Hi, we need a small foam fixed-wing airplane for people who fly by live video through a camera in the nose. They buy from our web shop, about 10,000 a year. They fly from parks and rough fields, throw it by hand and land it in the grass. I want a 780 mm span and 480 g ready to fly with the standard camera. It should also take up to 60 g of extra video gear and still balance, fly anywhere between 12 and 20 m/s, and stand a 3 g pull-up. Give it 130 W at 11.1 V and 5.5 N of static thrust, so a poor throw is forgiven. No spinning propeller in the picture, please.

It has to fit what our customers already own. That's a three-cell 1,300 mAh pack, 72 x 35 x 23 mm and 112 g, with an XT60 plug, and a bare camera and transmitter about 20 mm wide that run on 5 V. The picture must stay on after the motor has cut out for a low battery, because that's when they need to see where they're landing.

It ships in a carton of 900 x 500 x 250 mm inside, and the buyer should have it together with a screwdriver and no glue. Parcels get dropped, so it has to survive that. Most of our returns are one dead component, so I'd like people to change anything electrical at home with hand tools and no cutting. We're a foam moulder with an assembly bench for gluing and screwing. We run one grade of foam, 150 g/l, and it won't fill reliably below 3 mm.

# The design

**What the numbers ask for**

I measure x along the span from the centre plane, y aft from the wing's leading edge and z up from the belly, in millimetres.

The listed bought parts, without screws, magnets and wiring, take about 258 g, of which the pack is 112 g. That leaves some 222 g for all the rest, which is tight in 150 g/l foam. My estimate for the whole airplane is 538 g, so I size the structure for that. A 3 g pull-up is then 0.538 x 9.81 x 3 = 15.8 N, or 8 N on each wing half. With 60 g of video gear it is 8.8 N.

The wing tapers from a 135 mm chord to 110 mm at x = 300 and has about 8.9 dm². At 598 g and an assumed maximum lift coefficient of 1.1 it stalls near 10 m/s, below the 12 m/s asked. The root sits 5 degrees nose up and the section at x = 300 only 1.6, so the tips stall last.

**Keeping the propeller out of the picture**

A nose propeller spins in front of the lens and lands first, so the propeller pushes from behind the wing. Its 152 mm disc turns about z = 66. A single tail boom would have to pass below z = -10, where the airplane lands on it, or above z = 142, some 55 mm over the wing. Two booms at x = ±118 clear the blade tips by 118 - 2.5 - 76 = 39.5 mm.

A 2204 motor of 2,200 rpm per volt drives a 6 x 3 inch propeller directly. At 12 A it takes 133 W and gives 0.05 N m. At an estimated 18,000 rpm that is 94 W at the shaft. An ideal disc of this size needs 61 W for 5.5 N, so the propeller must reach 65%.

**Letting the pack do the balancing**

The balance point is y = 38, 31% of the mean chord, marked by two bumps under the wing. The pack is the heaviest single item, so it slides on a 120 mm hook-and-loop pad, and no ballast is carried. Sixty grams at the camera, y = -120, needs the pack moved 60 x 158 / 112 = 85 mm aft. The slide allows 95 mm aft and 10 mm forward of its normal place.

**A spar that stops where the wing gets thin**

A 5 x 3 mm carbon tube, 420 mm long, carries the bending. With 8.8 N at x = 160 the stress at the centre is 8.8 x 160 / 10.7 = 132 MPa, against some 600 MPa that pultruded carbon tube bears in bending.

A longer straight tube looks simpler, but the wing's section drops towards the tip. The foam above the tube is about 3 mm at x = 210 and would be about 1 mm at x = 300. So the tube ends at 210, and a 6 x 1 mm carbon strip on edge follows the section down to x = 332, overlapping the tube by 78 mm. Where the tube ends, the strip carries the outer wing's 3.6 N alone, at 3.6 x 81 / 6 = 49 MPa.

**Taking the wing off**

Wing, booms and tail stay one unit, and the pod comes off. A tongue under the wing's front hooks beneath the pod's roof, and two M3 screws hold the rear. A 2 mm plywood rib, threaded on the spar, is the tongue's core.

At 0.2 N m each screw pulls about 0.2 / (0.2 x 0.003) = 330 N. Under a plain 10 mm washer that is nearly 5 MPa, which would crush the foam. Instead a nylon cup with a sleeve stands on a nylon spacer, and the spacer stands on a 3 mm plywood nut plate. The clamping force bypasses the foam.

**Motor loads through plywood**

The motor sits on a 3 mm plywood firewall. Two stays of the nut plate are tenoned into it, so thrust and torque reach the wing screws through wood. A 6 mm foam bulkhead ahead of it helps with thrust. Air enters by two nose vents and leaves under the pod's rear and through three holes into the motor.

**The tail**

The booms are 5 x 3.5 mm carbon tubes, 320 mm long, with 80 mm of each inside a foam boom pod. At 20 m/s the air's pressure is 245 Pa. Over the 218 x 63 mm stabilizer that is 3.4 N, or 1.7 N a boom. At 218 mm from the boom pod it gives 1.7 x 218 / 9.3 = 40 MPa. The stabilizer sits 3 degrees leading edge up, to trim level near 15 m/s with the elevator centred.

**Hinges the foam can't make**

A moulded foam web would be the obvious hinge. At the 3 mm that fills, bent 20 degrees across a 1.3 mm gap, its skin would stretch about 40%. So ailerons and elevator are separate mouldings on ten pinned nylon hinges. Flanks of 15 degrees on both sides leave room for 20 degrees of travel.

At 20 m/s, full air pressure on a 179 x 33 mm aileron gives 1.45 N at mid chord, or 0.024 N m. A 9 g servo through a 10 mm arm and a 14 mm horn has 0.08 N m rated and 0.16 at stall. The elevator needs less.

**How the pieces are made**

At 10,000 a year, moulds for the foam pieces are justified, except for the two spar covers, which are die-cut from sheet. The pod is split on its centre plane and drawn sideways, so the core forms the slots for the plywood plates. Wing and tail surfaces are drawn up and down, the fins sideways. Most flat moulded faces have 0.5 to 1 degree of draft, and trailing edges are 3 mm. Plywood is laser cut, which gives sharp tenon corners without tools. Horns, back plates and screw cups are moulded nylon, the elevator servo's cover is formed polystyrene sheet, and the pushrods are bent spring wire.

**Power, picture and leads**

The pack feeds a 20 A speed controller through a 20 A fuse. The controller's 5 V, 2 A supply runs receiver and servos. Three stalled servos take 1.8 A, so the camera gets its own regulator under its deck, fed ahead of the motor's cut-off through a 1 A fuse. It works down to 6 V. A small plug in the nose frees the hatch. The elevator's lead runs inside the left boom and is crimped after threading.

**Building and repairing it**

Motor, firewall and nut plate are joined on the bench. They go into the open pod with floor, tray and electronics, and the second half closes it. The tail is built, then the wing on its spar, and the booms join them. The buyer plugs three servo leads into the receiver, hooks in the tongue, drives two screws and fits the propeller. With the wing off, a 2 mm key reaches the motor's screws.

Glue would make the camera a part that can't be changed, and a strap over it would run into its aerial and its button. So it sticks by foam tape to a plywood post behind it, and peels off. In a knock of 100 times its weight, its 5.5 g pull with 5.4 N on 13 x 14 mm of tape, which is 0.03 MPa. A plain propeller nut would need an 8 mm spanner. This locking nut has a 5.3 mm cross hole, through which the 5 mm blade of the wing screws' screwdriver turns it.

**Check against the brief**

- Span: met, 780 mm.
- Mass: missed, an estimated 538 g against 480 g. The foam's density is the cause. Would you accept that, or run a lighter foam? In this one, 58 / 0.15 = 387 cm³ would have to go, and more for what the changes below add.
- 60 g of video gear: met by calculation, with 10 mm of slide left. Forward there is also only 10 mm, which about 4 g of extra weight at the tail uses up.
- 3 g: spar met at 132 MPa with full load; glued foam joints to be tested.
- Power: 133 W, but at an estimated 12 A, so 130 W isn't shown yet. The current has to be measured with this propeller, and another chosen if it falls short. Thrust of 5.5 N: to be tested.
- 12 to 20 m/s: to be tested. The propeller's pitch speed is 23 m/s.
- No propeller in view: met, it turns some 270 mm behind the camera, which looks forward.
- Customer's pack and camera: met for size and supply. The pack has 2 mm to the controller and 3 mm to the tray, and the deck is 28 mm wide under the camera. Which plug does the camera have? The regulator's end of its lead is a JST PH.
- Picture after motor cut-off: met, down to 6 V, where the motor stops at 3 x 3.2 = 9.6 V.
- Carton: met. The wing unit is about 780 x 410 x 125 mm, and the pod on its side adds 74 mm of height with the propeller off. Drops: to be tested.
- Assembly with a screwdriver and no glue: met. Foam tape holds the camera, and the screwdriver turns the propeller's nut.
- Home repair: met for motor, receiver, camera, and controller and regulator with their leads; missed for the servos, which are glued. The aileron servos' arms do come off in place. The servos need screwed covers, and the ailerons' two also plugs beside them; the elevator's has its plug by the left fin. What the covers' screws hold in has to be worked out, as foam alone won't do, and the tail's extra weight must be balanced. Missed too for the elevator's extension lead, which is tied and crimped in place, and for the camera's 1 A fuse by itself. The lead needs contacts that pass the boom before their housing goes on, and a tie that reopens; the fuse needs a plug-in holder.
- 3 mm filling limit: missed locally, for example with about 1.6 mm over the hinges' knuckles. These places have to be thickened to 3 mm and the hinges' travel worked out again; first mouldings must show whether they fill. Outside the tray's slots there are 3.1 mm, where a tray 1 mm wider would leave 2.6. The mouths of the boom sockets also keep 3 mm. Fins 1 mm longer at the front, with a 0.8 mm lead-in for the boom, would have 2.1 there.
- Landing: missed. The propeller sweeps 10 mm below the belly, the price of the larger disc, and a blade that stops upright meets the grass. The belly needs a skid more than 10 mm deep, and wide enough that the airplane doesn't tip over on it at rest. Its shape and weight have to be worked out, and it has to be tested in grass.
- Throwing: the blades follow close behind the hand. A gyro alone can't sense a throw, so the receiver also has an accelerometer, and starts the motor 0.3 s after the throw. With no lift at all, that costs 0.5 x 9.81 x 0.3² = 0.44 m of height. It is to be tested that the hand is clear by then, how much height is lost, and that a weak throw starts the motor but a stumble doesn't.

The model that follows doesn't have the skid, the servos' screwed covers and plugs, the changeable tail lead and camera fuse or the thicker foam at the hinges yet. These, the open tests and your answers on the mass and the camera's plug hold up its release.

design.py (build123d, millimetres) builds the pieces and their assembly, and ends with product, the parts list, where each made piece names the folder of its shop programs. Its other words: bodies: what moves as one, the first standing still; joins: how the copies of a body hold; joints: a tree, each at 0 in the pose drawn; loops: pins that close a linkage; cables: drawn only; order: each copy with the way it comes from, and how far; show: about six seconds of the product at work; yearly: how many are made in a year; spec: the ratings, loads, sizes and flows of such a product; drives: what moves each axis; tools: tool points with their payload; balances: it walks, flies, swims or balances. Part 1 of 2:

FILE: design.py
"""Nano Skyhunter: a 780 mm twin-boom foam pusher with its camera hatch fitted.

x runs along the span to the left tip, y aft from the wing's leading edge, z up from the belly.
"""
import functools
import math
from bisect import bisect
from itertools import accumulate

from build123d import *


DRAFT = 1                       # degrees, on moulded faces
GLUE = 0.1                      # room for glue
EDGE = 3                        # trailing edges, the thinnest foam that fills
THROW = 20                      # degrees each way on ailerons and elevator

# Pod. Rows: y, half width, bottom, top, height of the widest line, fullness above it and below it
POD = [(-160, 2, 36, 40, 38, 2, 2), (-157, 9, 28, 49, 38, 2, 2), (-150, 17, 21, 60, 39, 2, 2),
       (-139, 24, 15, 70, 40, 2.1, 2.1), (-123, 30, 9, 77, 41, 2.2, 2.2), (-103, 34, 4, 81, 41, 2.5, 2.4),
       (-82, 36, 1, 82, 41, 3, 2.6), (-56, 37, 0, 82, 41, 3.6, 2.8), (-20, 37, 0, 81, 41, 4.4, 3),
       (20, 36, 0, 81, 42, 4.5, 3), (60, 34, 2, 82, 45, 4.5, 3), (87, 32, 4, 84, 49, 4.5, 2.8),
       (102, 30, 9, 86, 53, 4.5, 2.6), (118, 27, 24, 88, 59, 4.5, 2.3), (137, 24, 42, 90, 64, 4.5, 2)]
ROOM = [(-148, 3, 35, 42, 38, 2, 2), (-145, 9, 30, 49, 39, 2, 2), (-138, 15, 23, 57, 40, 2.2, 2.1),
        (-123, 22, 16.5, 66, 41, 2.6, 2.4), (-103, 26, 12, 70, 41, 3, 2.5), (-82, 28, 10, 72, 41, 3.4, 2.6),
        (-56, 29, 9, 72, 41, 4, 2.8), (-20, 29, 9, 72, 41, 4, 3), (20, 28, 9, 72, 42, 4, 3),
        (60, 26, 11, 73, 45, 4, 3), (87, 23, 14, 74, 49, 4, 2.8), (102, 21, 21, 76, 53, 4, 2.6),
        (116, 19, 36, 78, 58, 4, 2.4), (129, 17, 48, 80, 62, 4, 2.4)]
CROWN = [(-18, 8, 74, 79, 76, 2.6, 2), (-12, 22, 73.5, 82, 76, 2.6, 2), (-5, 28, 73.5, 83.5, 76, 2.6, 2),
         (2, 30, 73.5, 84.5, 76, 2.6, 2), (14, 28, 73.5, 87, 76, 2.6, 2), (28, 22, 74, 86.5, 77, 2.6, 2),
         (38, 12, 75, 83, 78, 2.6, 2)]  # the fairing between pod and leading edge
TAIL_Y = POD[-1][0]
CEILING, NOSE_CEILING = 60, 52
SEAT_Y, SEAT_FRONT_Z, SEAT_REAR_Z = 2, 72.4, 65
OPENING = 16.5                  # half width of the opening under the wing
VENT_AT, VENT = (-134, 38.7), (7.5, 3.6)          # the nose vent's middle and half axes
SCOOP_AT, SCOOP, SCOOP_X = (-140, 38.5), (10, 4.2), 17
OUTLET_Y, OUTLET_HALF = (104, 117), 10
KEYS, KEY_D, KEY_H = [(-154, 38), (-70, 5), (40, 5.5), (-26, 70)], 4, 3  # on the centre seam

# Camera hatch
HATCH_Y, RIM_Z, DECK_Z, HATCH_GAP = -131, 51, 65, 0.3
HATCH_REAR = [(-61, RIM_Z), (-51, 57), (-44, 66), (-41, 76), (-40.5, 95)]
HOOP = [(-64, DECK_Z), (-52, 86)]
LEDGE_Y, LEDGE_Z, LEDGE_HALF = -57.5, 67, 9
WINDOW_Y, WINDOW_HALF = -80, 10
LIP_Y, LIP_Z, LIP_HALF = -138, 57, 8  # the hatch's tongue
MAGNET_D, MAGNET_H, LATCH_Y = 10, 2, -50
DISCS = [(20.5, -76), (-20.5, -76)]
DECK_SIDE, DECK_FRONT, DECK_NOTCH = [(29, -65), (25.5, -96), (14, -123)], -127, (13, -84)
DECK_SCREW = (17, -110)
BAY_Y, BAY_HALF = (-122.5, -88), 13.5  # the regulator's room under the deck
CAMERA_Y, AERIAL_Z, AERIAL_R, AERIAL_TILT = -120, 90.5, 16, 40
CAMERA_BACK, POST_X, POST_H, POST_TENON = 3.6, (-3.5, 9.5), 14, (-1, 7)  # the post behind the camera, beside its lead

# Plywood
THIN_PLY, PLY, THICK_PLY = 1.5, 2, 3
FLOOR_Z, FLOOR_HALF = 19, 17.5
FLOOR_TABS = [(-108, -91, 23), (-73, -66, 27), (38, 48, 29), (62, 80, 23)]  # from y, to y, half width; the rear strap slides between the second and third
TRAY_Z, TRAY_Y, TRAY_HALF = 48, (-10, 48), 31.5
FLOOR_SLOTS = (30, 66)          # air to the space under the floor
NUT_PLATE_Y, NUT_PLATE_HALF = (78, 96), 27
STAY_X, STAY_TENON_X = (8.5, 18), (10.5, 15.5)  # the nut plate's two stays, tenoned into the firewall
FIREWALL_Y, COWL_R = 128, 17
FOOT = [(19, 1.5), (19, 16), (12, 23)]  # the firewall's square foot: half width, depth below the motor's axis
BULKHEAD_Y, THROAT_R = 122, 15  # the foam wall that takes the thrust
DUCT_R, DUCT_D = 10.5, 5        # three holes that lead the pod's air into the motor
PHASE_HALF, PHASE_DOWN = 4.5, (14, 21.5)  # the way of the motor's wires, below the rim of its base

# Wing. Rows: x, leading edge y and z, trailing edge y and z, thickness
WING = [(0, 0, 79, 135, 67, 14.5), (100, 0, 76.5, 127, 67.5, 13.8), (200, 0.5, 74, 119, 68, 13.1),
        (300, 1, 71.5, 111, 68.5, 12.3), (330, 3, 70.5, 105, 70, 10.8), (352, 10, 70.5, 100, 73, 8.5),
        (368, 22, 71.5, 99, 76, 6.5), (380, 40, 74.5, 101, 78.5, 5), (387, 63, 77.5, 104, 80, 4.2), (390, 88, 79, 106.5, 80.5, 4)]
CAMBER = 0.28                   # of the thickness
PAD = [(32, SEAT_Y), (32, 60), (30.5, 87), (26, 118), (23.5, 135)]  # the root's seat on the pod
NOTCH_HALF = 32.8
TONGUE_Y, TONGUE_Z, TONGUE_HALF = -9, (63.5, 70.5), 14
ROOT_RIB_Y, ROOT_RIB_Z = (6, 38), (71, 82)  # the plywood rib that hangs the tongue on the spar
HUMP = [(82, 7, 62, 76, 66, 2, 2), (88, 15, 62, 80, 66, 2, 2), (96, 20, 62, 84, 66, 2, 2),
        (105, 23, 62, 87.5, 66, 2, 2), (115, 24, 62, 90, 66, 2.1, 2), (127, 25, 62, 91.5, 66, 2.2, 2),
        (TAIL_Y, 24, 62, 91, 66, 2.2, 2)]
BUMP = [(46, 3, 76, 81, 78, 2, 2), (62, 9, 73, 83.5, 76, 2, 2), (80, 12, 71, 83, 73.5, 2, 2), (100, 12.5, 69, 80.5, 71, 2, 2),
        (113, 11, 68, 77, 69.5, 2, 2), (121, 7, 67.3, 73, 68.5, 2, 2), (124, 2, 67.3, 69.5, 68.3, 2, 2)]
HUMP_BLEND, BUMP_BLEND, FIN_BLEND = 8, 6, 3
SCREW_X, SCREW_Y, SCREW_Z = 20, 87, 76.1
CUP_D, CUP_FLOOR, CUP_H, SLEEVE_D, SLEEVE_H = 10, 1.2, 4.1, 7, 7.2
SPACER_D, SPACER_L = 10, 12     # sleeve and spacer carry the wing screw's force past the foam
SPAR_D, SPAR_L, SPAR_Y, SPAR_Z = 5, 420, 28, 76.6
CHANNEL_X, COVER_T = 38, 2      # the spar's channel is open below and covered
STRIP_W, STRIP_T, STRIP_L = 6, 1, 200  # a carbon strip on edge in each wing, glued along the spar's last 78 mm
STRIP_Y = SPAR_Y - (SPAR_D + STRIP_T) / 2
STRIP_FROM, STRIP_TO = (132, STRIP_Y, 75.3), (332, STRIP_Y, 71.8)
LEAD_Y, LEAD_W, LEAD_Z = 55, 4.5, 75.2  # the servo lead's groove
BALANCE_AT = (55, 38, 72)       # the bumps to balance on, at 31% of the mean chord

# Booms and tail
BOOM_X, BOOM_Z, BOOM_D, BOOM_BORE, BOOM_Y, BOOM_L = 118, 65, 5, 3.5, 32, 320
LEAD_IN = 0.4                   # at the mouths of the booms' sockets
NACELLE = [(15, 2, 63, 67, 65, 2, 2), (17, 5.5, 60.5, 70, 65, 2.2, 2), (23, 8.5, 58, 74, 65, 2.6, 2.1), (36, 10.5, 56, 77, 65, 3.5, 2.2),
           (60, 11.5, 55, 77, 65, 3.5, 2.4), (85, 10, 56.5, 77, 65, 3.5, 2.4), (104, 7.5, 58.5, 76, 65, 3.5, 2.4), (112, 6.5, 59, 75, 65, 3.5, 2.4)]
NACELLE_TOP, WELL_Y, WINDOW_AT = 72, (23, BOOM_Y), (58, 72)  # the well for the boom's lead, and a window for its glue
PEGS, PEG_D, PEG_H = (41, 90), 6, 3.5
FAIRING = [(283, 5.5, 59.5, 70.5, 65, 2.2, 2.2), (285, 7.3, 57.5, 72.3, 65, 2.5, 2.5), (289, 8.6, 55.8, 73.6, 65, 2.8, 2.8), (296, 9, 55, 74, 65, 2.8, 2.8),
           (360, 9, 55, 74, 65, 2.8, 2.8), (372, 8, 56, 73.5, 65, 2.6, 2.6), (382, 5.8, 59, 72, 65, 2.2, 2.2)]
FIN = [(69, 315.5, 381.5, 7.5), (164.5, 346, 384, 5)]  # z, leading edge, trailing edge, thickness
FIN_MOUTH = 284                 # the fairing is cut off here, where it is thick enough round the boom
STAB_Y, STAB_Z, STAB_T, STAB_HALF = (314, 377), 66, 7, 109
STAB_ANGLE = 3                  # leading edge up: with the elevator centred the airplane flies level at about 15 m/s
TENON_Y, TENON_Z = (323, BOOM_Y + BOOM_L - GLUE), (62.3, 69.3)
CRADLE_X, CRADLE_Y, CRADLE_Z = (-32, 15), (319, 354), 59
# The elevator servo's cover, measured from the front edge of the cradle's face
COVER_WALL, COVER_X, COVER_Y, COVER_H, BLISTER_X = 0.4, (-20, 12.6), 2.7, 10.5, -20.5
BLISTER = [(2, 3, -5, 2, 1, 2, 2.4), (3.5, 6.8, -13, 2, 1, 2, 3), (8, 7.8, -16.3, 2, 1, 2, 3), (16, 8, -17, 2, 1, 2, 3),
           (26, 8, -16, 2, 1, 2, 3), (47, 8, -12, 2, 1, 2, 3)]
FLANGE = (*CRADLE_X, 0, CRADLE_Y[1] - CRADLE_Y[0])
TAIL_STRIP_Y, TAIL_STRIP_L, TAIL_STRIP_W, TAIL_LEAD_Y, TAIL_GROOVE_Z = 332, 200, 3, 343, 66.2

# Hinges. Each frame stands over its hinge line at the horn: u along the line, v aft along the skin, w up
AILERON_AT, AILERON_SWEEP, AILERON_DROOP, AILERON_SLOPE, AILERON_U = (215, 84, 76.8), 3, 0.45, 11, (-69, 110)
ELEVATOR_AT, ELEVATOR_SLOPE, ELEVATOR_U = (-22, 360, 68), 5 + STAB_ANGLE, (-85, 129)
GAP, LAND, BEVEL = 0.65, 2, 15
HINGE_W, LEAF_W, LEAF_L, LEAF_T, KNUCKLE_D, HINGE_PIN_D = -2.7, 10, 9.5, 0.8, 2, 0.8
LEAF_TOP = LEAF_T - KNUCKLE_D / 2  # a leaf's glued face, from its pin
AILERON_HINGES, ELEVATOR_HINGES = (-57, 14, 98), (-75, -17, 61, 119)
HORN_T, HORN_SEAT, HORN_BASE, HORN_HALF, HORN_V, HORN_TANG = 2, 5, 1.2, 5, (3.5, 13.5), (6.5, 10.5)
HORN_HOLES, HORN_TIP, HORN_COVE, PLATE_T, RIB_W, RIB_T = [(2.4, -16.6), (2, -13.6)], -19.2, 0.8, 1, 7, 1.5
LINK, ARM_R, WIRE_D, WIRE_BEND, JOG, ROD_TIP, ROD_THREAD = 27, 10, 1.2, 2.4, 5.4, 4.2, 8
CLEVIS_L, CLEVIS_W, CLEVIS_H, CLEVIS_SLOT, ROD_GRIP, PIN_D = 18, 4.8, 3.6, 10, 5.5, 1.5  # nylon snap clevis
PIN_NECK, SLIT_W, SLIT_L = 1.3, 0.4, 4  # the pin's head passes the horn's hole, and its neck snaps into the slit cheek
KEEPER_AT, KEEPER_L, KEEPER_D, KEEPER_BORE = 7.5, 2.5, 6, 4  # the ring of silicone tube, at its free size, that is stretched over the clevis to keep it shut
PIVOT_PLAY = 0.05               # of the clevis's pin in the horn and of the rod in the arm: 0.4 degrees at the surface
SERVO_X, SERVO_T, SERVO_H, SERVO_LUG, LUG_Z, ARM_Z = (-6, 17), 12, 22.5, 4.5, (-6.8, -4.4), (6.9, 8.4)  # 9 g micro servo
AILERON_SERVO_W, ELEVATOR_SERVO_W = -6.2, -12.5
DRIVER_WAY = 42                 # a ramp in the wing, by which a driver reaches the arm's screw

# Drive and electrics
MOTOR_Z, MOTOR_L, PROP_HUB, PROP_ANGLE = 66, 19, 7, 36
MOTOR_HOLES = [(16, 45), (19, 135), (16, 225), (19, 315)]  # pitch and angle: the 16 x 19 M3 motor cross
BLADE = [(4, 8, 3.4), (14, 12, 2.4), (26, 16, 1.8), (42, 16.5, 1.5), (58, 14.5, 1.2), (70, 11.5, 1), (76, 7, 0.8)]  # radius, chord, thickness
PROP_PITCH = 76                 # 6 x 3 inch
BATTERY, BATTERY_Y, STRAP_Y, STRAP_T = (35, 72, 23), -73, (-82, -54), 1
ESC, ESC_Y, ESC_Z, ESC_WALL = (25, 48, 9), 10, 34.5, 29.5  # on the right wall, clear of the pack's way
RECEIVER, RECEIVER_Y = (30, 50, 11), 27
CHANNELS = (-6, 0, 6, 9)        # right aileron, throttle, left aileron, elevator
BOARD, BOARD_R, BOARD_T, BOARD_Y, SOCKET_X, SOCKET_Y, PAD_PITCH = (24, 28), 1.5, 1.6, -107.5, 6, -10, 4.2
TAPE, HOOK_PAD, PAD_L = 1, 1.5, 120
XT60_Y, XT60_L = STRAP_Y[0] - 3, (8, 15)
RCY_AT, RCY, RCY_L = (-13.5, -88), (6.4, 3.6), (12, 14)  # JST RCY, two poles at 2.5
FUSE, FUSE_AT = (5, 18, 11), (-23.5, -37, 37)
TAP_FUSE_D, TAP_FUSE_L, TAP_FUSE_AT = 3, 10, (-24, -28, 26.5)
CHARGE_PLUG, CHARGE_AT = (4.1, 7.8, 12.3), (-21.5, -98, 39)  # JST XH, four poles at 2.5
BULLET_D, BULLET_L, BULLET_AT, BULLET_PITCH = 3.6, 16, (-20.5, 54, 35), 5.5
WHIPS, WHIP_L, WHIP_D = [(23, 10, 0), (-15, -7.5, -90)], 31, 0.8  # the receiver's two aerials, square to each other on the tray: x, y, heading
TAIL_PLUG_AT, TIE_AT = (103, 389, 66), (86, 34, 54)

FLOOR_TOP, TRAY_TOP = FLOOR_Z + THIN_PLY, TRAY_Z + THIN_PLY
BATTERY_Z = FLOOR_TOP + HOOK_PAD
BATTERY_TOP = BATTERY_Z + BATTERY[2]
SPACER_Z = SCREW_Z - CUP_FLOOR - SLEEVE_H - SPACER_L
NUT_PLATE_Z = SPACER_Z - THICK_PLY
MOTOR_Y = FIREWALL_Y + THICK_PLY
BOARD_Z = DECK_Z - PLY - TAPE
POST_Y = CAMERA_Y + CAMERA_BACK + TAPE + PLY
STAB_RISE = (STAB_Y[1] - STAB_Y[0]) / 2 * math.tan(math.radians(STAB_ANGLE))
ARM_MID = sum(ARM_Z) / 2
ROD_L = LINK - CLEVIS_L + ROD_GRIP
MOTOR_POINTS = [(p / 2 * math.cos(math.radians(a)), p / 2 * math.sin(math.radians(a))) for p, a in MOTOR_HOLES]
DUCT_POINTS = [(DUCT_R, 0), (0, -DUCT_R), (-DUCT_R, 0)]
LOW = (Align.CENTER, Align.CENTER, Align.MIN)
HIGH = (Align.CENTER, Align.CENTER, Align.MAX)
AFT = Plane((0, 0, 0), x_dir=(1, 0, 0), z_dir=(0, 1, 0))


# Lofts and prisms

def even(rows, count):
    """Rows at even steps, on curves that pass through the given ones without overshooting."""
    steps = [math.hypot(b[0] - a[0], max(abs(v - u) for u, v in zip(a[1:4], b[1:4]))) for a, b in zip(rows, rows[1:])]
    rates = [[(v - u) / h for u, v in zip(a, b)] for a, b, h in zip(rows, rows[1:], steps)]
    slopes = [rates[0], *([2 * p * q / (p + q) if p * q > 0 else 0 for p, q in zip(a, b)] for a, b in zip(rates, rates[1:])), rates[-1]]
    out = []
    for i in range(count):
        s, k = i * sum(steps) / (count - 1), 0
        while k < len(steps) - 1 and s > steps[k]:
            s, k = s - steps[k], k + 1
        t, h = s / steps[k], steps[k]
        out.append([(1 + 2 * t) * (1 - t) ** 2 * a + t * (1 - t) ** 2 * h * p + t * t * (3 - 2 * t) * b + t * t * (t - 1) * h * q
                    for a, b, p, q in zip(rows[k], rows[k + 1], slopes[k], slopes[k + 1])])
    return out


def oval(y, half, low, high, mid, n_high, n_low, whole):
    """A section across y: its +x half, or all of it."""
    fine = []
    for k in range(401):
        across, up = math.sin(k * math.pi / 400) * (k < 400), math.cos(k * math.pi / 400)
        n, reach = (n_high, high - mid) if up > 0 else (n_low, low - mid)
        fine.append(Vector(half * across ** (2 / n), y, mid + reach * abs(up) ** (2 / n)))
    run = [0, *accumulate((b - a).length for a, b in zip(fine, fine[1:]))]
    spots = [(bisect(run, s := run[-1] * k / 14) - 1, s) for k in range(1, 14)]
    points = [fine[0], *(fine[i] + (fine[i + 1] - fine[i]) * ((s - run[i]) / (run[i + 1] - run[i])) for i, s in spots), fine[-1]]
    ways = [Vector(way * run[-1] / 14, 0, 0) for way in (1, -1)]
    side = Edge.make_spline(points, ways, parameters=list(range(15)), scale=False)
    other = [Vector(-p.X, p.Y, p.Z) for p in points[::-1]]
    return Wire([side, Edge.make_spline(other, ways[::-1], parameters=list(range(15)), scale=False) if whole else Edge.make_line(points[-1], points[0])])


def body(rows, count, whole=False):
    return Solid.make_loft([oval(*row, whole) for row in even(rows, count)])


def foil(nose, tail, up, thick, camber=0.0, edge=EDGE):
    """A four-digit aerofoil with a blunt trailing edge."""
    nose, tail, up, points = Vector(nose), Vector(tail), Vector(up), []
    for k in range(-12, 13):
        t = 1 - math.cos(k * math.pi / 24)
        half = 5 * thick * (0.2969 * math.sqrt(t) - 0.126 * t - 0.3516 * t ** 2 + 0.2843 * t ** 3 - 0.1036 * t ** 4) + edge / 2 * t
        bow = (0.8 * t - t * t) / 0.16 if t < 0.4 else (0.2 + 0.8 * t - t * t) / 0.36
        points.append(nose + (tail - nose) * t + up * (camber * thick * bow + math.copysign(half, k)))
    return Wire([Edge.make_spline(points, parameters=list(range(25))), Edge.make_line(points[-1], points[0])])


def prism(outline, plane, depth, draft=0.0):
    """An outline drawn out from its plane; a positive draft narrows it."""
    with BuildPart() as p:
        with BuildSketch(plane):
            Polygon(*outline, align=None)
        extrude(amount=depth, taper=draft)
    return p.part


def span(a, b, c, d):
    """The corners of a rectangle, a to b by c to d."""
    return [(a, c), (b, c), (b, d), (a, d)]


def slot_to(outline, x):
    """A core's tongue that has this outline at its tip, x from the pod's centre seam."""
    return prism(outline, Plane.YZ.offset(x), -x - 1, -DRAFT / 2)


def seams(builder, above):
    """The long edges, off the plane x = 0, in which the last body added meets the others."""
    return [e for e in builder.edges(Select.NEW) if e.length > 30 and e.center().Z > above and abs(e.center().X) > 1]


def other_hand(part):
    with BuildPart() as p:
        add(part)
        mirror(about=Plane.YZ, mode=Mode.REPLACE)
    return p.part


# Hinges and linkages

class Control:
    """One hinge line with its horn, rod and servo. shaft: the way along u that the servo's shaft points; case: the way along v that its case lies."""

    def __init__(self, at, turn, slope, hinges, servo_w, shaft, case):
        self.level = Pos(at) * turn
        self.skin = self.level * Rot(-slope, 0, 0)
        self.hinges = hinges
        self.moving_leaves = [self.skin * Pos(u, 0, HINGE_W) for u in hinges]
        self.fixed_leaves = [place * Rot(slope, 0, 0) for place in self.moving_leaves]
        pin = (Rot(-slope, 0, 0) * Pos(0, *HORN_HOLES[0])).position
        rise = math.asin((pin.Z - servo_w + ARM_R) / LINK)
        v = pin.Y - LINK * math.cos(rise)
        shaft_at = (-shaft * (ARM_MID + JOG / 2), v, servo_w)
        self.servo = self.level * Location(Plane(shaft_at, x_dir=(0, case, 0), z_dir=(shaft, 0, 0)))
        self.arm = self.level * Location(Plane(shaft_at, x_dir=(0, 0, -1), z_dir=(shaft, 0, 0)))
        way = Vector(0, math.cos(rise), math.sin(rise))
        self.rod = self.level * Location(Plane((0, v, servo_w - ARM_R), x_dir=way, z_dir=way.cross(Vector(-shaft, 0, 0))))
        self.clevis = self.rod * Pos(LINK, 0, 0)
        self.keeper = self.clevis * Pos(-KEEPER_AT, 0, 0) * Rot(0, 90, 0)
        self.pivot = (self.skin * Pos(0, 0, HINGE_W)).position
        self.axis = Plane(self.level).x_dir


LEFT = Control(AILERON_AT, Rot(0, AILERON_DROOP, -AILERON_SWEEP), AILERON_SLOPE, AILERON_HINGES, AILERON_SERVO_W, 1, -1)
RIGHT = Control((-AILERON_AT[0], *AILERON_AT[1:]), Rot(0, -AILERON_DROOP, AILERON_SWEEP), AILERON_SLOPE, [-u for u in AILERON_HINGES], AILERON_SERVO_W, -1, -1)
ELEVATOR = Control(ELEVATOR_AT, Rot(0, 0, 0), ELEVATOR_SLOPE, ELEVATOR_HINGES, ELEVATOR_SERVO_W, -1, 1)


def hinge_side(way, u0, u1):
    """All that lies aft of the hinge's V-groove: of its rear flank (way 1) or its front flank (way -1)."""
    flank = GAP + 14 * math.tan(math.radians(BEVEL))
    return prism([(way * GAP, 4), (way * GAP, -LAND), (way * flank, -LAND - 14), (52, -LAND - 14), (45, 4)], Plane.YZ.offset(u0), u1 - u0)


def leaf_seat(way):
    """The pocket, open below, that locates a hinge's leaf aft of its pin (way 1) or ahead of it (way -1), with room for the knuckle."""
    end, knuckle = LEAF_L + GLUE, KNUCKLE_D / 2 + GLUE
    outline = [(0, knuckle), (knuckle, knuckle), (knuckle + 0.1, LEAF_TOP), (end, LEAF_TOP), (end + 0.2, -9), (0, -9)]
    return prism([(way * v, w) for v, w in outline[::-way]], Plane.YZ.offset(-LEAF_W / 2 - GLUE), LEAF_W + 2 * GLUE)


def flap_seats(hinges):
    with BuildPart() as p:
        with Locations(*[(u, 0, HINGE_W) for u in hinges]):
            add(leaf_seat(1))
    return p.part


def control_surface(skin, control, u0, u1):
    """An aileron or the elevator, cut from its skin, with the seats of its hinges and horn."""
    seat = span(-HORN_HALF - 0.3, HORN_HALF + 0.3, HORN_V[0] - 0.3, HORN_V[1] + 0.3)
    with BuildPart() as p:
        add(skin.moved(control.skin.inverse()))
        add(prism(span(-HORN_HALF - 1, HORN_HALF + 1, 0, HORN_V[1] + 1), Plane.XY.offset(-HORN_SEAT), 3, -10))
        add(hinge_side(1, u0, u1), mode=Mode.INTERSECT)
        add(flap_seats(control.hinges), mode=Mode.SUBTRACT)
        add(prism(seat, Plane.XY.offset(-PLATE_T), 3, -DRAFT), mode=Mode.SUBTRACT)
        add(prism(span(-HORN_HALF - 0.3, HORN_HALF + 0.3, 0, HORN_V[1] + 0.3), Plane.XY.offset(-HORN_SEAT), -8, -DRAFT), mode=Mode.SUBTRACT)
        with Locations((0, sum(HORN_TANG) / 2)):
            Box(HORN_T + 2 * GLUE, HORN_TANG[1] - HORN_TANG[0] + 2 * GLUE, 20, mode=Mode.SUBTRACT)
            Box(RIB_W + 2 * GLUE, RIB_T + 2 * GLUE, 20, mode=Mode.SUBTRACT)
    return p.part


def servo_pocket(control):
    """The room of a servo that lies on its side, with its lugs and the hub of its arm."""
    a, b, c, d = SERVO_X[0] - GLUE, SERVO_X[1] + GLUE, LUG_Z[0] - GLUE, LUG_Z[1] + GLUE
    outline = [(a, -SERVO_H - GLUE), (b, -SERVO_H - GLUE), (b, c), (b + SERVO_LUG, c), (b + SERVO_LUG, d), (b, d), (b, GLUE),
               (10, GLUE), (10, 11), (a, 11), (a, d), (a - SERVO_LUG, d), (a - SERVO_LUG, c), (a, c)]
    up = 1 if Plane(control.servo).y_dir.Z > 0 else -1
    return prism(outline, Plane.XZ.offset(-up * SERVO_T / 2), up * 14, -DRAFT).moved(control.servo)


def driver_way(control):
    """The ramp along a servo's shaft, which lets the arm come off in place."""
    up = 1 if Plane(control.servo).y_dir.Z > 0 else -1
    outline = [(up * 3.8, 10), (up * 3.8, 16), (-up * 5, DRIVER_WAY), (-up * 8, DRIVER_WAY), (-up * 8, 10)]
    return prism(outline[::up], Plane.YZ.offset(-4), 8).moved(control.servo)


# Pod

@functools.cache
def pod_skin():
    return body(POD, 40)


@functools.cache
def crown():
    return body(CROWN, 12)


def hatch_bay():
    """The hatch's place in the left half of the pod, and the flat on the nose ahead of it."""
    outline = [(HATCH_Y, RIM_Z), *HATCH_REAR, (-165, 95), (-165, DECK_Z), (HATCH_Y, DECK_Z)]
    return prism(outline, Plane.YZ, 42, -DRAFT)


def seat_z(y):
    return SEAT_FRONT_Z + (SEAT_REAR_Z - SEAT_FRONT_Z) * (y - SEAT_Y) / (TAIL_Y - SEAT_Y)


@functools.cache
def pod_outside():
    """The left half as its mould's cavity forms it."""
    with BuildPart() as p:
        add(pod_skin())
        add(crown())
        add(prism([(SEAT_Y, SEAT_FRONT_Z), (145, seat_z(145)), (145, 100), (SEAT_Y, 100)], Plane.YZ, 42, -DRAFT), mode=Mode.SUBTRACT)
        add(hatch_bay(), mode=Mode.SUBTRACT)
        add(prism(span(LEDGE_Y, -42, CEILING - 1, LEDGE_Z), Plane.YZ, LEDGE_HALF))
        for x, grow in ((SCOOP_X, 0), (SCOOP_X + 16, 0.3)):
            with BuildSketch(Plane.YZ.offset(x)):
                with Locations(SCOOP_AT):
                    Ellipse(SCOOP[0] + grow, SCOOP[1] + grow)
        loft(mode=Mode.SUBTRACT)
    return p.part


@functools.cache
def pod_inside():
    """The left half's room, slots and openings, as its mould's core forms them."""
    with BuildPart() as p:
        add(body(ROOM, 30))
        add(slot_to([(-155, 0), (BULKHEAD_Y, 0), (BULKHEAD_Y, CEILING), (HATCH_Y + 2, CEILING), (HATCH_Y + 2, NOSE_CEILING), (-155, NOSE_CEILING)], 30), mode=Mode.INTERSECT)
        # Opening under the wing, with the pocket of the wing's tongue
        add(slot_to([(TONGUE_Y - 2, 54), (BULKHEAD_Y - 0.5, 54), (BULKHEAD_Y - 0.5, 75), (SEAT_Y + 0.5, 75), (SEAT_Y + 0.5, TONGUE_Z[1]), (TONGUE_Y - 2, TONGUE_Z[1])], OPENING))
        add(slot_to(span(LIP_Y - 1, HATCH_Y + 4, 47, LIP_Z), LIP_HALF + 0.5))
        # Slots of the plywood plates
        for y0, y1, half in FLOOR_TABS:
            add(slot_to(span(y0 - GLUE, y1 + GLUE, FLOOR_Z, FLOOR_TOP + GLUE), half + GLUE))
        add(slot_to(span(TRAY_Y[0] - GLUE, TRAY_Y[1] + GLUE, TRAY_Z, TRAY_TOP + GLUE), TRAY_HALF + GLUE))
        add(slot_to(span(NUT_PLATE_Y[0] - GLUE, NUT_PLATE_Y[1] + GLUE, NUT_PLATE_Z - GLUE, SPACER_Z + 0.02), NUT_PLATE_HALF + GLUE))
        add(slot_to(span(NUT_PLATE_Y[1] - 1, FIREWALL_Y + 1, NUT_PLATE_Z - 2 * GLUE, SPACER_Z + GLUE), STAY_X[1] + GLUE))
        add(slot_to(span(SCREW_Y - 5.5, SCREW_Y + 5.5, NUT_PLATE_Z - 4, NUT_PLATE_Z + 1), SCREW_X + 5))
        half = SPACER_D / 2 + 2 * GLUE
        add(slot_to(span(SCREW_Y - half, SCREW_Y + half, NUT_PLATE_Z + 0.5, 72), SCREW_X + half))
        # Flat seat of the speed controller
        add(slot_to(span(ESC_Y - ESC[1] / 2 - 1, ESC_Y + ESC[1] / 2 + 1, ESC_Z - ESC[0] / 2 - 0.3, TRAY_Z + 0.5), ESC_WALL))
        # Throat of the bulkhead, motor cowl, the slot of the firewall's foot and the way of the motor's wires
        with Locations(Plane((0, FIREWALL_Y, MOTOR_Z), x_dir=(1, 0, 0), z_dir=(0, 1, 0))):
            Cylinder(THROAT_R, FIREWALL_Y - BULKHEAD_Y + 2, align=HIGH)
            Cylinder(COWL_R - 1, 14, align=LOW)
        foot = [(-1, -2), (FOOT[0][0] + GLUE, -2), *((x + GLUE, down + GLUE) for x, down in FOOT[1:]), (-1, FOOT[-1][1] + 3 * GLUE)]
        add(prism(foot, AFT, THICK_PLY + GLUE).moved(Pos(0, FIREWALL_Y - GLUE / 2, MOTOR_Z)))
        high, low = (MOTOR_Z - down for down in PHASE_DOWN)
        add(slot_to([(BULKHEAD_Y - 4, low), (MOTOR_Y + 0.5, low), (MOTOR_Y + 4, low + 4), (MOTOR_Y + 4, high + 2), (BULKHEAD_Y - 4, high + 2)], PHASE_HALF))
        # Cooling air, in at the nose and out under the motor
        for x, grow in ((0, 0.3), (33, -0.2)):
            with BuildSketch(Plane.YZ.offset(x)):
                with Locations(VENT_AT):
                    Ellipse(VENT[0] + grow, VENT[1] + grow)
        loft()
        add(slot_to(span(*OUTLET_Y, 4, 45), OUTLET_HALF))
        with Locations((0, LATCH_Y, LEDGE_Z - MAGNET_H)):
            Cylinder(MAGNET_D / 2 + GLUE / 2, 4, align=LOW)
        split(bisect_by=Plane.YZ)
    return p.part


def seam_keys(grow):
    with BuildPart() as p:
        with BuildSketch(Plane.YZ):
            with Locations(*KEYS):
                Circle(KEY_D / 2 + grow)
        extrude(amount=-KEY_H - 3 * grow, taper=5)
    return p.part


def make_pod_left():
    with BuildPart() as p:
        add(pod_outside())
        add(pod_inside(), mode=Mode.SUBTRACT)
        add(seam_keys(0))
    return p.part


def make_pod_right():
    with BuildPart() as p:
        add(pod_outside())
        add(pod_inside(), mode=Mode.SUBTRACT)
        mirror(about=Plane.YZ, mode=Mode.REPLACE)
        add(seam_keys(GLUE), mode=Mode.SUBTRACT)
    return p.part


def deck_outline(grow=0.0):
    (x0, y0), (x1, y1), (x2, y2) = DECK_SIDE
    with BuildSketch() as s:
        with BuildLine():
            Line((-x0 - grow, y0 + grow), (x0 + grow, y0 + grow))
            for side in (1, -1):
                ThreePointArc((side * (x0 + grow), y0 + grow), (side * (x1 + grow), y1), (side * (x2 + grow), y2 - grow))
            ThreePointArc((x2 + grow, y2 - grow), (0, DECK_FRONT - grow), (-x2 - grow, y2 - grow))
        make_face()
        with Locations((0, y0)):
            RectangleRounded(2 * (DECK_NOTCH[0] - grow), 2 * (y0 - DECK_NOTCH[1] - grow), 4, mode=Mode.SUBTRACT)
    return s.sketch


def above_seam(front):
    """The left half of the room that the hatch takes, from front back to its seam with the pod."""
    return prism([(front, RIM_Z), *((y - HATCH_GAP, z) for y, z in HATCH_REAR), (front, HATCH_REAR[-1][1])], Plane.YZ, 60, -DRAFT)


@functools.cache
def hatch_outside():
    """The camera hatch as its mould's cavity forms it."""
    with BuildPart() as half:
        add(pod_skin())
        add(above_seam(HATCH_Y + HATCH_GAP), mode=Mode.INTERSECT)
        add(prism([(-140, DECK_Z), *HOOP, (-140, HOOP[1][1])], Plane.YZ.offset(-1), 44), mode=Mode.SUBTRACT)
        add(prism([(LIP_Y, RIM_Z), (HATCH_Y + 3, RIM_Z), (HATCH_Y + 3, LIP_Z - 0.1), (LIP_Y + 1.5, LIP_Z - 0.1), (LIP_Y, LIP_Z - 1.5)], Plane.YZ, LIP_HALF))
        mirror(about=Plane.YZ)
        extrude(deck_outline(0.2).moved(Pos(0, 0, DECK_Z - PLY)), amount=PLY + 0.5, dir=(0, 0, 1), mode=Mode.SUBTRACT)
        with Locations((*DECK_SCREW, DECK_Z)):
            Cylinder(1, 10, align=HIGH, mode=Mode.SUBTRACT)
    return half.part


def hatch_inside():
    """The hollow under the hatch, the regulator's room, the window and the seat of the magnet."""
    with BuildPart() as p:
        add(prism([(-11, -122), (11, -122), (17, -95), (17, -56), (-17, -56), (-17, -95)], Plane.XY.offset(RIM_Z - 3), 9, 2))
        add(prism(span(-BAY_HALF, BAY_HALF, *BAY_Y), Plane.XY.offset(DECK_Z - 1), RIM_Z - DECK_Z - 2, -DRAFT / 2))
        add(prism(span(1 - WINDOW_HALF, WINDOW_HALF - 1, BAY_Y[1] - 1, WINDOW_Y + 1), Plane.XY.offset(CEILING), RIM_Z - CEILING - 3, -DRAFT / 2))
        add(prism(span(-WINDOW_HALF, WINDOW_HALF, WINDOW_Y, LEDGE_Y - 0.5), Plane.XY.offset(RIM_Z - 3), 32, DRAFT / 2))
        add(prism(span(-WINDOW_HALF + 0.3, WINDOW_HALF - 0.3, LEDGE_Y - 2, -40), Plane.XY.offset(LEDGE_Z), -19, -DRAFT / 2))
        with Locations((0, LATCH_Y, LEDGE_Z + MAGNET_H)):
            Cylinder(MAGNET_D / 2 + GLUE / 2, 4, align=HIGH)
    return p.part


def make_hatch():
    with BuildPart() as p:
        add(hatch_outside())
        add(hatch_inside(), mode=Mode.SUBTRACT)
    return p.part


# Plywood: each plate lies on z = 0

def make_deck():
    with BuildPart() as p:
        with BuildSketch():
            add(deck_outline())
            with Locations(*DISCS):
                Circle(MAGNET_D / 2 + 0.15, mode=Mode.SUBTRACT)
            with Locations(DECK_SCREW):
                Circle(1.55, mode=Mode.SUBTRACT)
            with Locations((sum(POST_TENON) / 2, POST_Y - PLY / 2)):
                Rectangle(POST_TENON[1] - POST_TENON[0] + 2 * GLUE, PLY + 2 * GLUE, mode=Mode.SUBTRACT)
        extrude(amount=PLY)
    return p.part


def make_camera_post():
    """The camera sticks to it by foam tape. Its y is the height above the deck, into which it is tenoned."""
    with BuildPart() as p:
        with BuildSketch():
            Polygon(*span(*POST_X, 0, POST_H), align=None)
            Polygon(*span(*POST_TENON, -PLY, 0), align=None)
        extrude(amount=PLY)
    return p.part


def make_floor():
    with BuildPart() as p:
        with BuildSketch():
            Polygon(*span(-FLOOR_HALF, FLOOR_HALF, FLOOR_TABS[0][0], FLOOR_TABS[-1][1]), align=None)
            for y0, y1, half in FLOOR_TABS:
                Polygon(*span(-half, half, y0, y1), align=None)
            with Locations(*[(0, y) for y in FLOOR_SLOTS]):
                SlotOverall(22, 14, mode=Mode.SUBTRACT)
        extrude(amount=THIN_PLY)
    return p.part


def make_tray():
    with BuildPart() as p:
        with BuildSketch():
            Polygon(*span(-TRAY_HALF, TRAY_HALF, *TRAY_Y), align=None)
        extrude(amount=THIN_PLY)
    return p.part


def make_nut_plate():
    """Its stays take the motor's thrust and torque from the firewall to the wing screws."""
    with BuildPart() as p:
        with BuildSketch():
            Polygon(*span(*STAY_X, NUT_PLATE_Y[1], FIREWALL_Y), align=None)
            Polygon(*span(*STAY_TENON_X, FIREWALL_Y, MOTOR_Y), align=None)
            mirror(about=Plane.YZ)
            Polygon(*span(-NUT_PLATE_HALF, NUT_PLATE_HALF, *NUT_PLATE_Y), align=None)
            with Locations((SCREW_X, SCREW_Y), (-SCREW_X, SCREW_Y)):
                Circle(2.15, mode=Mode.SUBTRACT)
            with Locations((0, SCREW_Y)):
                SlotOverall(20, 8, mode=Mode.SUBTRACT)
        extrude(amount=THICK_PLY)
    return p.part


def make_firewall():
    """Its origin is on the motor's axis; +y points down in the airplane. The motor's wires are laid into the notch in its foot."""
    with BuildPart() as p:
        with BuildSketch():
            Circle(COWL_R - 0.5)
            Polygon(*FOOT, *[(-x, down) for x, down in FOOT[::-1]], align=None)
            Circle(3.5, mode=Mode.SUBTRACT)
            with Locations(*MOTOR_POINTS):
                Circle(1.7, mode=Mode.SUBTRACT)
            with Locations(*DUCT_POINTS):
                Circle(DUCT_D / 2, mode=Mode.SUBTRACT)
            with Locations(*[(s * sum(STAY_TENON_X) / 2, MOTOR_Z - NUT_PLATE_Z - THICK_PLY / 2) for s in (1, -1)]):
                Rectangle(STAY_TENON_X[1] - STAY_TENON_X[0] + 2 * GLUE, THICK_PLY + 2 * GLUE, mode=Mode.SUBTRACT)
            with Locations((0, PHASE_DOWN[0])):
                RectangleRounded(2 * PHASE_HALF, FOOT[-1][1], 1.5, align=(Align.CENTER, Align.MIN), mode=Mode.SUBTRACT)
        extrude(amount=THICK_PLY)
    return p.part


def root_rib_back(grow=0.0):
    """The root rib's upper edge in y and z, from its rear end to the tongue."""
    (front, rear), (low, high), top = ROOT_RIB_Y, ROOT_RIB_Z, TONGUE_Z[1]
    return [(rear + grow, low), (rear + grow, high - 3 + grow), (rear - 3 + grow, high + grow), (front + 3 - grow, high + grow),
            (front - grow, high - 3 + grow), (front - grow, top + 3 + grow), (front - 3 - grow, top + grow)]


def make_root_rib():
    """Glued between the wing's halves, threaded on the spar; its nose is the core of the tongue. Its x and y are the airplane's y and z."""
    low, high = TONGUE_Z
    with BuildPart() as p:
        with BuildSketch():
            Polygon(*root_rib_back(), (TONGUE_Y + 2, high), (TONGUE_Y, high - 1.5), (TONGUE_Y, low + 1), (TONGUE_Y + 1, low), (12, low), align=None)
            with Locations((SPAR_Y, SPAR_Z)):
                Circle(SPAR_D / 2 + GLUE, mode=Mode.SUBTRACT)
        extrude(amount=PLY)
    return p.part


# Wing

@functools.cache
def wing_skin():
    return Solid.make_loft([foil((x, y0, z0), (x, y1, z1), (0, 0, 1), t, CAMBER) for x, y0, z0, y1, z1, t in even(WING, 42)])


def along(a, b):
    """A place at a whose x points to b."""
    way = (Vector(b) - Vector(a)).normalized()
    return Location(Plane(a, x_dir=way, z_dir=way.cross(Vector(0, way.X, 0))))


def root_notch():
    """Where the pod's roof stands ahead of the wing."""
    return prism(span(-5, NOTCH_HALF, -25, SEAT_Y + 0.1), Plane.XY.offset(sum(TONGUE_Z) / 2), 25, -DRAFT / 2)


@functools.cache
def wing_outside():
    """The left half with its hump, bump, root seat and tongue."""
    fall = Vector(1, 0, -math.tan(math.radians(DRAFT)))
    with BuildPart() as pad:
        add(prism([(0, SEAT_Y - 1), (PAD[0][0], SEAT_Y - 1), *PAD[1:], (0, PAD[-1][1])], Plane.XY.offset(60), 20, -DRAFT))
        add(prism([(0, 55), (134, 55), (134, 66.6), (0, 78)], Plane.YZ, 40), mode=Mode.INTERSECT)
    with BuildPart() as p:
        add(wing_skin())
        add(body(HUMP, 12))
        fillet(seams(p, MOTOR_Z + 4), HUMP_BLEND)
        add(body(BUMP, 16, whole=True).moved(Pos(BOOM_X, 0, 0)))
        fillet(seams(p, MOTOR_Z + 4), BUMP_BLEND)
        add(crown())
        add(pad.part)
        with BuildSketch(Plane.YZ):
            Polygon((-5, 50), (145, 50), (145, seat_z(145)), (-5, seat_z(-5)), align=None)
        extrude(amount=40, dir=fall, mode=Mode.SUBTRACT)
        add(root_notch(), mode=Mode.SUBTRACT)
        low, high = TONGUE_Z
        add(prism([(TONGUE_Y, low + 1), (TONGUE_Y + 1, low), (12, low), (15, 75), (SEAT_Y + 1, 75), (SEAT_Y + 1, high), (TONGUE_Y + 2, high), (TONGUE_Y, high - 1.5)], Plane.YZ, TONGUE_HALF))
        with Locations(BALANCE_AT):
            Sphere(3, rotation=(0, 0, 90))
    return p.part


def wing_recesses():
    """What the upper half of the wing's mould sinks into it: the screw's seat."""
    with BuildPart() as p:
        with Locations((SCREW_X, SCREW_Y, SCREW_Z - CUP_FLOOR)):
            Cylinder(CUP_D / 2 + GLUE, 9, align=LOW)
    return p.part


@functools.cache
def wing_pockets():
    """What the lower half of the wing's mould sinks into it."""
    plan = [(half + 0.5, y) for y, half, *_ in NACELLE[1:-1]] + [(NACELLE[-1][1] + 0.5, NACELLE[-1][0] + 0.3)]
    with BuildPart() as p:
        add(hinge_side(-1, AILERON_U[0] - 1, AILERON_U[1] + 1).moved(LEFT.skin))
        with Locations(*LEFT.fixed_leaves):
            add(leaf_seat(-1))
        add(servo_pocket(LEFT))
        add(driver_way(LEFT))
        # Seat of the boom pod, its peg holes, and the boom's way under the trailing edge
        add(prism(plan + [(-x, y) for x, y in plan[::-1]], Plane((BOOM_X, 0, NACELLE_TOP)), -9, -DRAFT))
        with Locations(*[(BOOM_X, y, NACELLE_TOP - 1) for y in PEGS]):
            Cone(PEG_D / 2 + 0.15, PEG_D / 2 - 0.1, PEG_H + 1.4, align=LOW)
        add(prism(span(BOOM_X - 3, BOOM_X + 3, 110, 129), Plane.XY.offset(BOOM_Z + BOOM_D / 2 + 0.2), -4.5, -DRAFT))
        # Channels of the root rib, the spar, the strip and the servo's lead
        add(prism([(ROOT_RIB_Y[1] + GLUE, 60), *root_rib_back(GLUE)[1:], (TONGUE_Y - 1, TONGUE_Z[1] + GLUE), (TONGUE_Y - 1, 60)], Plane.YZ.offset(-1), 1 + PLY / 2 + GLUE / 2))
        half = SPAR_D / 2 + GLUE / 2
        add(prism(span(CHANNEL_X, SPAR_L / 2 + 1, SPAR_Y - half, SPAR_Y + half), Plane.XY.offset(SPAR_Z + half), -15))
        add(prism(span(-0.5, STRIP_L + 0.5, -STRIP_T / 2 - GLUE, STRIP_T / 2 + GLUE), Plane.XY.offset(STRIP_W / 2), -11).moved(along(STRIP_FROM, STRIP_TO)))
        add(prism(span(8, 186, LEAD_Y - LEAD_W / 2, LEAD_Y + LEAD_W / 2), Plane.XY.offset(LEAD_Z), -11, -DRAFT))
        with Locations((SCREW_X, SCREW_Y, SCREW_Z - CUP_FLOOR)):
            Cylinder(SLEEVE_D / 2 + GLUE, 12, align=HIGH)
        # The hump's hollow, over the firewall
        with BuildSketch(Plane.XY.offset(MOTOR_Z)):
            Polygon((0, 103), (8, 103), (COWL_R, 114), (COWL_R, TAIL_Y + 3), (0, TAIL_Y + 3), align=None)
        revolve(axis=Axis((0, 0, MOTOR_Z), (0, 1, 0)))
    return p.part


def spar_hole():
    with BuildPart() as p:
        with Locations(Plane((-40, SPAR_Y, SPAR_Z), z_dir=(1, 0, 0))):
            Cylinder(SPAR_D / 2 + GLUE / 4, 40 + CHANNEL_X, align=LOW)
    return p.part


@functools.cache
def make_wing_left():
    with BuildPart() as p:
        add(wing_outside())
        add(wing_recesses(), mode=Mode.SUBTRACT)
        add(wing_pockets(), mode=Mode.SUBTRACT)
        add(spar_hole(), mode=Mode.SUBTRACT)
    return p.part


def make_wing_right():
    return other_hand(make_wing_left())


@functools.cache
def make_aileron_left():
    return control_surface(wing_skin(), LEFT, *AILERON_U)


def make_aileron_right():
    return other_hand(make_aileron_left())


def make_spar_cover():
    with BuildPart() as p:
        Box(SPAR_L / 2 - CHANNEL_X, SPAR_D, COVER_T, align=LOW)
    return p.part


def make_screw_cup():
    """Its origin is the face that the wing screw's washer bears on."""
    with BuildPart() as p:
        with BuildSketch(Plane.XZ) as s:
            top, foot = CUP_H - CUP_FLOOR, -CUP_FLOOR - SLEEVE_H
            Polygon((1.65, 0), (3.85, 0), (3.9, top), (CUP_D / 2, top), (CUP_D / 2 - 0.06, -CUP_FLOOR), (SLEEVE_D / 2, -CUP_FLOOR),
                    (SLEEVE_D / 2 - 0.08, foot + 0.3), (SLEEVE_D / 2 - 0.3, foot), (1.73, foot), align=None)
            fillet([s.vertices().sort_by_distance(corner)[0] for corner in ((3.85, 0), (SLEEVE_D / 2, -CUP_FLOOR))], 0.3)
        revolve(axis=Axis.Z)
    return p.part


# Boom pods and tail: x = 0 is the boom's axis

def boom_hole(y0, y1, d=BOOM_D + GLUE):
    with BuildPart() as p:
        with Locations(Plane((0, y0, BOOM_Z), x_dir=(0, 0, 1), z_dir=(0, 1, 0))):
            Cylinder(d / 2, y1 - y0, align=LOW)
    return p.part


def boom_socket(floor, mouth):
    """A boom's socket from its floor out through its mouth, with a lead-in there."""
    way, r = math.copysign(1, mouth - floor), (BOOM_D + GLUE) / 2
    with BuildPart() as p:
        with BuildSketch(Plane.YZ):
            outline = [(floor, 0), (floor, r), (mouth - way * LEAD_IN, r), (mouth, r + LEAD_IN), (mouth + way * 40, r + LEAD_IN), (mouth + way * 40, 0)]
            Polygon(*[(y, BOOM_Z + out) for y, out in outline], align=None)
        revolve(axis=Axis((0, 0, BOOM_Z), (0, 1, 0)))
    return p.part


@functools.cache
def nacelle_outside():
    with BuildPart() as p:
        add(body(NACELLE, 22, whole=True))
        split(bisect_by=Plane.XY.offset(NACELLE_TOP), keep=Keep.BOTTOM)
        with Locations(*[(0, y, NACELLE_TOP) for y in PEGS]):
            Cone(PEG_D / 2, PEG_D / 2 - 0.2, PEG_H, align=LOW)
    return p.part


def nacelle_well():
    """The well, narrower than the boom, on whose shoulders the boom stops; the notch by which its lead leaves; and the window for glue."""
    with BuildPart() as p:
        add(prism(span(-BOOM_BORE / 2, BOOM_BORE / 2, *WELL_Y), Plane.XY.offset(BOOM_Z - BOOM_BORE / 2), 11, -DRAFT / 2))
        add(prism(span(-14, 14, WELL_Y[0] + 1, WELL_Y[1] - 3), Plane.XY.offset(BOOM_Z + 2), 7, -DRAFT))
        add(prism(span(-3, 3, *WINDOW_AT), Plane.XY.offset(BOOM_Z + 0.5), 9, -DRAFT))
    return p.part


def make_boom_pod():
    with BuildPart() as p:
        add(nacelle_outside())
        add(nacelle_well(), mode=Mode.SUBTRACT)
        add(boom_socket(BOOM_Y, NACELLE[-1][0]), mode=Mode.SUBTRACT)
    return p.part


@functools.cache
def fin_outside():
    with BuildPart() as p:
        add(body(FAIRING, 36, whole=True))
        add(Solid.make_loft([foil((0, y0, z), (0, y1, z), (1, 0, 0), t) for z, y0, y1, t in FIN], ruled=True))
        fillet(seams(p, BOOM_Z), FIN_BLEND)
        split(bisect_by=AFT.offset(FIN_MOUTH))
    return p.part


def fin_mortise():
    return prism(span(TENON_Y[0] - GLUE, TENON_Y[1] + GLUE, TENON_Z[0] - GLUE, TENON_Z[1] + GLUE), Plane.YZ.offset(BOOM_D / 2 + GLUE), -14)

def fin_holes():
    """The boom's socket, and behind the mortise, on whose wall the boom stops, the narrower way of its lead."""
    return boom_socket(TENON_Y[0], FIN_MOUTH), boom_hole(TENON_Y[1], FAIRING[-1][0] + 40, BOOM_BORE)


@functools.cache
def make_fin_left():
    with BuildPart() as p:
        add(fin_outside())
        add(fin_mortise(), mode=Mode.SUBTRACT)
        add(fin_holes(), mode=Mode.SUBTRACT)
    return p.part


def make_fin_right():
    return other_hand(make_fin_left())


@functools.cache
def stab_skin():
    return Solid.make_loft([foil((x, STAB_Y[0], STAB_Z + STAB_RISE), (x, STAB_Y[1], STAB_Z - STAB_RISE), (0, 0, 1), STAB_T) for x in (-STAB_HALF, STAB_HALF)], ruled=True)


@functools.cache
def stab_outside():
    with BuildPart() as p:
        add(stab_skin())
        reach = BOOM_X - BOOM_D / 2 - GLUE - STAB_HALF
        with Locations(*[(s * (STAB_HALF + reach / 2), sum(TENON_Y) / 2, sum(TENON_Z) / 2) for s in (1, -1)]):
            Box(reach, TENON_Y[1] - TENON_Y[0], TENON_Z[1] - TENON_Z[0])
        chamfer(p.faces().sort_by(Axis.X)[0].edges() + p.faces().sort_by(Axis.X)[-1].edges(), 0.6)
        with BuildSketch(Plane.XY.offset(CRADLE_Z)):
            with Locations((sum(CRADLE_X) / 2, sum(CRADLE_Y) / 2)):
                RectangleRounded(CRADLE_X[1] - CRADLE_X[0], CRADLE_Y[1] - CRADLE_Y[0], 1)
        extrude(amount=STAB_Z - CRADLE_Z, taper=-3)
    return p.part


def stab_pockets():
    with BuildPart() as p:
        add(hinge_side(-1, ELEVATOR_U[0] - 4, ELEVATOR_U[1] + 4).moved(ELEVATOR.skin))
        with Locations(*ELEVATOR.fixed_leaves):
            add(leaf_seat(-1))
        add(servo_pocket(ELEVATOR))
        half = STRIP_T / 2 + GLUE
        add(prism(span(-TAIL_STRIP_L / 2 - 0.5, TAIL_STRIP_L / 2 + 0.5, TAIL_STRIP_Y - half, TAIL_STRIP_Y + half), Plane.XY.offset(TAIL_GROOVE_Z), -9))
        add(prism(span(8, 100, TAIL_LEAD_Y - 1.3, TAIL_LEAD_Y + 1.3), Plane.XY.offset(TAIL_GROOVE_Z), -9, -DRAFT))
    return p.part


def make_stabilizer():
    with BuildPart() as p:
        add(stab_outside())
        add(stab_pockets(), mode=Mode.SUBTRACT)
    return p.part


def cover_form(grow):
    """The servo cover's inside, or with grow its outside: a box for the case and a blister for arm and rod."""
    with BuildPart() as p:
        add(prism(span(COVER_X[0], COVER_X[1] + grow, COVER_Y - grow, BLISTER[-1][0] - 2), Plane.XY.offset(0.5), -COVER_H - grow - 0.5, 4))
        fillet(p.edges().filter_by_position(Axis.Z, -20, -1), 2 + grow)
        rows = [(y - grow / 2, half + grow, low - grow, *rest) for y, half, low, *rest in BLISTER]
        add(body(rows, 18, whole=True).moved(Pos(BLISTER_X, 0, 0)))
    return p.part


def make_servo_cover():
    """Glued to the cradle by its flange, and open to the rear for the rod."""
    with BuildPart() as p:
        add(prism(span(*FLANGE), Plane.XY, -COVER_WALL))
        add(cover_form(COVER_WALL))
        add(cover_form(0), mode=Mode.SUBTRACT)
        add(prism(span(*FLANGE), Plane.XY, -25), mode=Mode.INTERSECT)
    return p.part


def make_elevator():
    return control_surface(stab_skin(), ELEVATOR, *ELEVATOR_U)


# Linkage

def make_horn():
    """In the hinge's frame: the tang and its cross rib go up through the foam into the back plate."""
    foot = -HORN_SEAT - HORN_BASE
    with BuildPart() as p:
        with BuildSketch(Plane.YZ) as s:
            Polygon((HORN_V[0] + 0.5, foot + 0.5), (-0.4, -12), (-0.1, HORN_TIP), (4.8, HORN_TIP), (HORN_V[1] - 0.5, foot + 0.5), align=None)
            fillet(s.vertices().group_by(Axis.X)[0] + s.vertices().group_by(Axis.Y)[0], 2)
            a, b = HORN_TANG
            Polygon((a, foot), (b, foot), (b, -0.4), (b - 0.4, 0), (a + 0.4, 0), (a, -0.4), align=None)
            with Locations(*HORN_HOLES):
                Circle((PIN_D + PIVOT_PLAY) / 2, mode=Mode.SUBTRACT)
        extrude(amount=HORN_T / 2, both=True)
        with BuildSketch(Plane.YZ):
            Polygon(*span(*HORN_V, foot, -HORN_SEAT), align=None)
        extrude(amount=HORN_HALF, both=True, taper=DRAFT / 2)
        with BuildSketch(Plane.XZ.offset(-HORN_V[0] - 0.3)):
            Polygon(*span(-HORN_T / 2 - HORN_COVE, HORN_T / 2 + HORN_COVE, foot - HORN_COVE + 0.1, foot + 0.1), align=None)
            with Locations(*[(s * (HORN_T / 2 + HORN_COVE), foot - HORN_COVE + 0.05) for s in (1, -1)]):
                Circle(HORN_COVE, mode=Mode.SUBTRACT)
        extrude(amount=HORN_V[0] - HORN_V[1] + 1.7)
        with BuildSketch(Plane.XZ.offset(-sum(HORN_TANG) / 2)):
            side = [(RIB_W / 2 - 0.4, 0), (RIB_W / 2, -0.4), (RIB_W / 2, foot), (HORN_T / 2, -12)]
            Polygon(*[(-u, w) for u, w in side], *side[::-1], align=None)
        extrude(amount=RIB_T / 2, both=True)
    return p.part


def make_back_plate():
    with BuildPart() as p:
        with BuildSketch(Plane.XY.offset(-PLATE_T)):
            with Locations((0, sum(HORN_V) / 2)):
                RectangleRounded(2 * HORN_HALF, HORN_V[1] - HORN_V[0], 1.5)
            with Locations((0, sum(HORN_TANG) / 2)):
                Rectangle(HORN_T + 2 * GLUE, HORN_TANG[1] - HORN_TANG[0] + 2 * GLUE, mode=Mode.SUBTRACT)
                Rectangle(RIB_W + 2 * GLUE, RIB_T + 2 * GLUE, mode=Mode.SUBTRACT)
        extrude(amount=PLATE_T)
    return p.part


def make_pushrod():
    """Its origin is in line with the servo arm's hole. The Z-bend in the arm keeps it from turning; the clevis, unclipped, turns 2.5 mm each way on the M1.2 thread, for 10 degrees of trim."""
    with BuildPart() as p:
        with BuildLine():
            FilletPolyline((ROD_L, 0), (0, 0), (0, JOG), (-ROD_TIP, JOG), radius=WIRE_BEND)
        with BuildSketch(Plane.YZ.offset(ROD_L)):
            Circle(WIRE_D / 2)
        sweep()
    return p.part


def make_regulator_board():
    with BuildPart() as p:
        with BuildSketch():
            RectangleRounded(*BOARD, BOARD_R)
        extrude(amount=BOARD_T)
    return p.part


# Bought parts

def block(x, y, z, radius=0.0):
    with BuildPart() as p:
        Box(x, y, z, align=LOW)
        if radius:
            fillet(p.edges().filter_by(Axis.Y), radius)
    return p.part


def tube(d, bore, length):
    with BuildPart() as p:
        Cylinder(d / 2, length, align=LOW)
        Cylinder(bore / 2, length, align=LOW, mode=Mode.SUBTRACT)
        chamfer([e for e in p.edges().filter_by(GeomType.CIRCLE) if e.radius > d / 2 - 0.01], 0.3)
    return p.part


def disc(d, height, bevel):
    with BuildPart() as p:
        Cylinder(d / 2, height, align=LOW)
        chamfer(p.edges().filter_by(GeomType.CIRCLE), bevel)
    return p.part


def pan_screw(d, length, head_d, head_h):
    with BuildPart() as p:
        Cylinder(head_d / 2, head_h, align=LOW)
        fillet(p.edges().sort_by(Axis.Z)[-1], head_h / 2)
        Cylinder(d / 2, length, align=HIGH)
        chamfer(p.edges().sort_by(Axis.Z)[0], 0.12 * d)
        with Locations((0, 0, head_h)):
            for turn in (0, 90):
                Box(d, d / 4, 0.6 * head_h, rotation=(0, 0, turn), align=HIGH, mode=Mode.SUBTRACT)
    return p.part


def make_prop_nut():
    """A screwdriver's blade, put through the cross hole beyond the stud's end, turns it."""
    with BuildPart() as p:
        Cylinder(5.5, 16.5, align=LOW)
        chamfer(p.edges().sort_by(Axis.Z)[-1], 1.2)
        Cylinder(2.5, 10, align=LOW, mode=Mode.SUBTRACT)
        with Locations(Plane((0, 0, 12.2), z_dir=(1, 0, 0))):
            Cylinder(2.65, 12, mode=Mode.SUBTRACT)
    return p.part


def make_blind_nut():
    with BuildPart() as p:
        Cylinder(4.5, 0.8, align=HIGH)
        Cylinder(2.05, THICK_PLY - 0.2, align=LOW)
        Cylinder(1.5, 10, mode=Mode.SUBTRACT)
    return p.part


def make_washer():
    with BuildPart() as p:
        Cylinder(3.5, 0.5, align=LOW)
        Cylinder(1.6, 0.5, align=LOW, mode=Mode.SUBTRACT)
    return p.part


def make_clevis():
    """Its origin is on the pin, which is moulded on one cheek and snaps through the other; the shank points to -x."""
    r, shank, cheek = CLEVIS_W / 2, CLEVIS_H / 2 - 0.1, HORN_T / 2 + 0.08
    with BuildPart() as p:
        with BuildSketch():
            Polygon((-CLEVIS_L, WIRE_D / 2), (-CLEVIS_L, shank), (-CLEVIS_SLOT - 3, shank), (-CLEVIS_SLOT - 1, r), (1.2, r), (2, r - 0.6), (2, WIRE_D / 2), align=None)
        revolve(axis=Axis.X)
        with Locations((-CLEVIS_SLOT, 0, 0)):
            Box(20, 2 * cheek, 10, align=(Align.MIN, Align.CENTER, Align.CENTER), mode=Mode.SUBTRACT)
        Box(40, 10, CLEVIS_H, mode=Mode.INTERSECT)
        with Locations(Plane.XZ):
            Cylinder(PIN_NECK / 2 + 0.02, 4, align=LOW, mode=Mode.SUBTRACT)
            Box(2 * SLIT_L, SLIT_W, 4, align=LOW, mode=Mode.SUBTRACT)
            with Locations((0, 0, cheek - 0.02)):
                Cylinder(PIN_D / 2, r + 0.3, align=HIGH)
            Cylinder(PIN_NECK / 2, r + 0.05, align=LOW)
            with Locations((0, 0, r + 0.05)):
                Cone(PIN_D / 2, PIN_D / 2 - 0.3, 0.6, align=LOW)
    return p.part
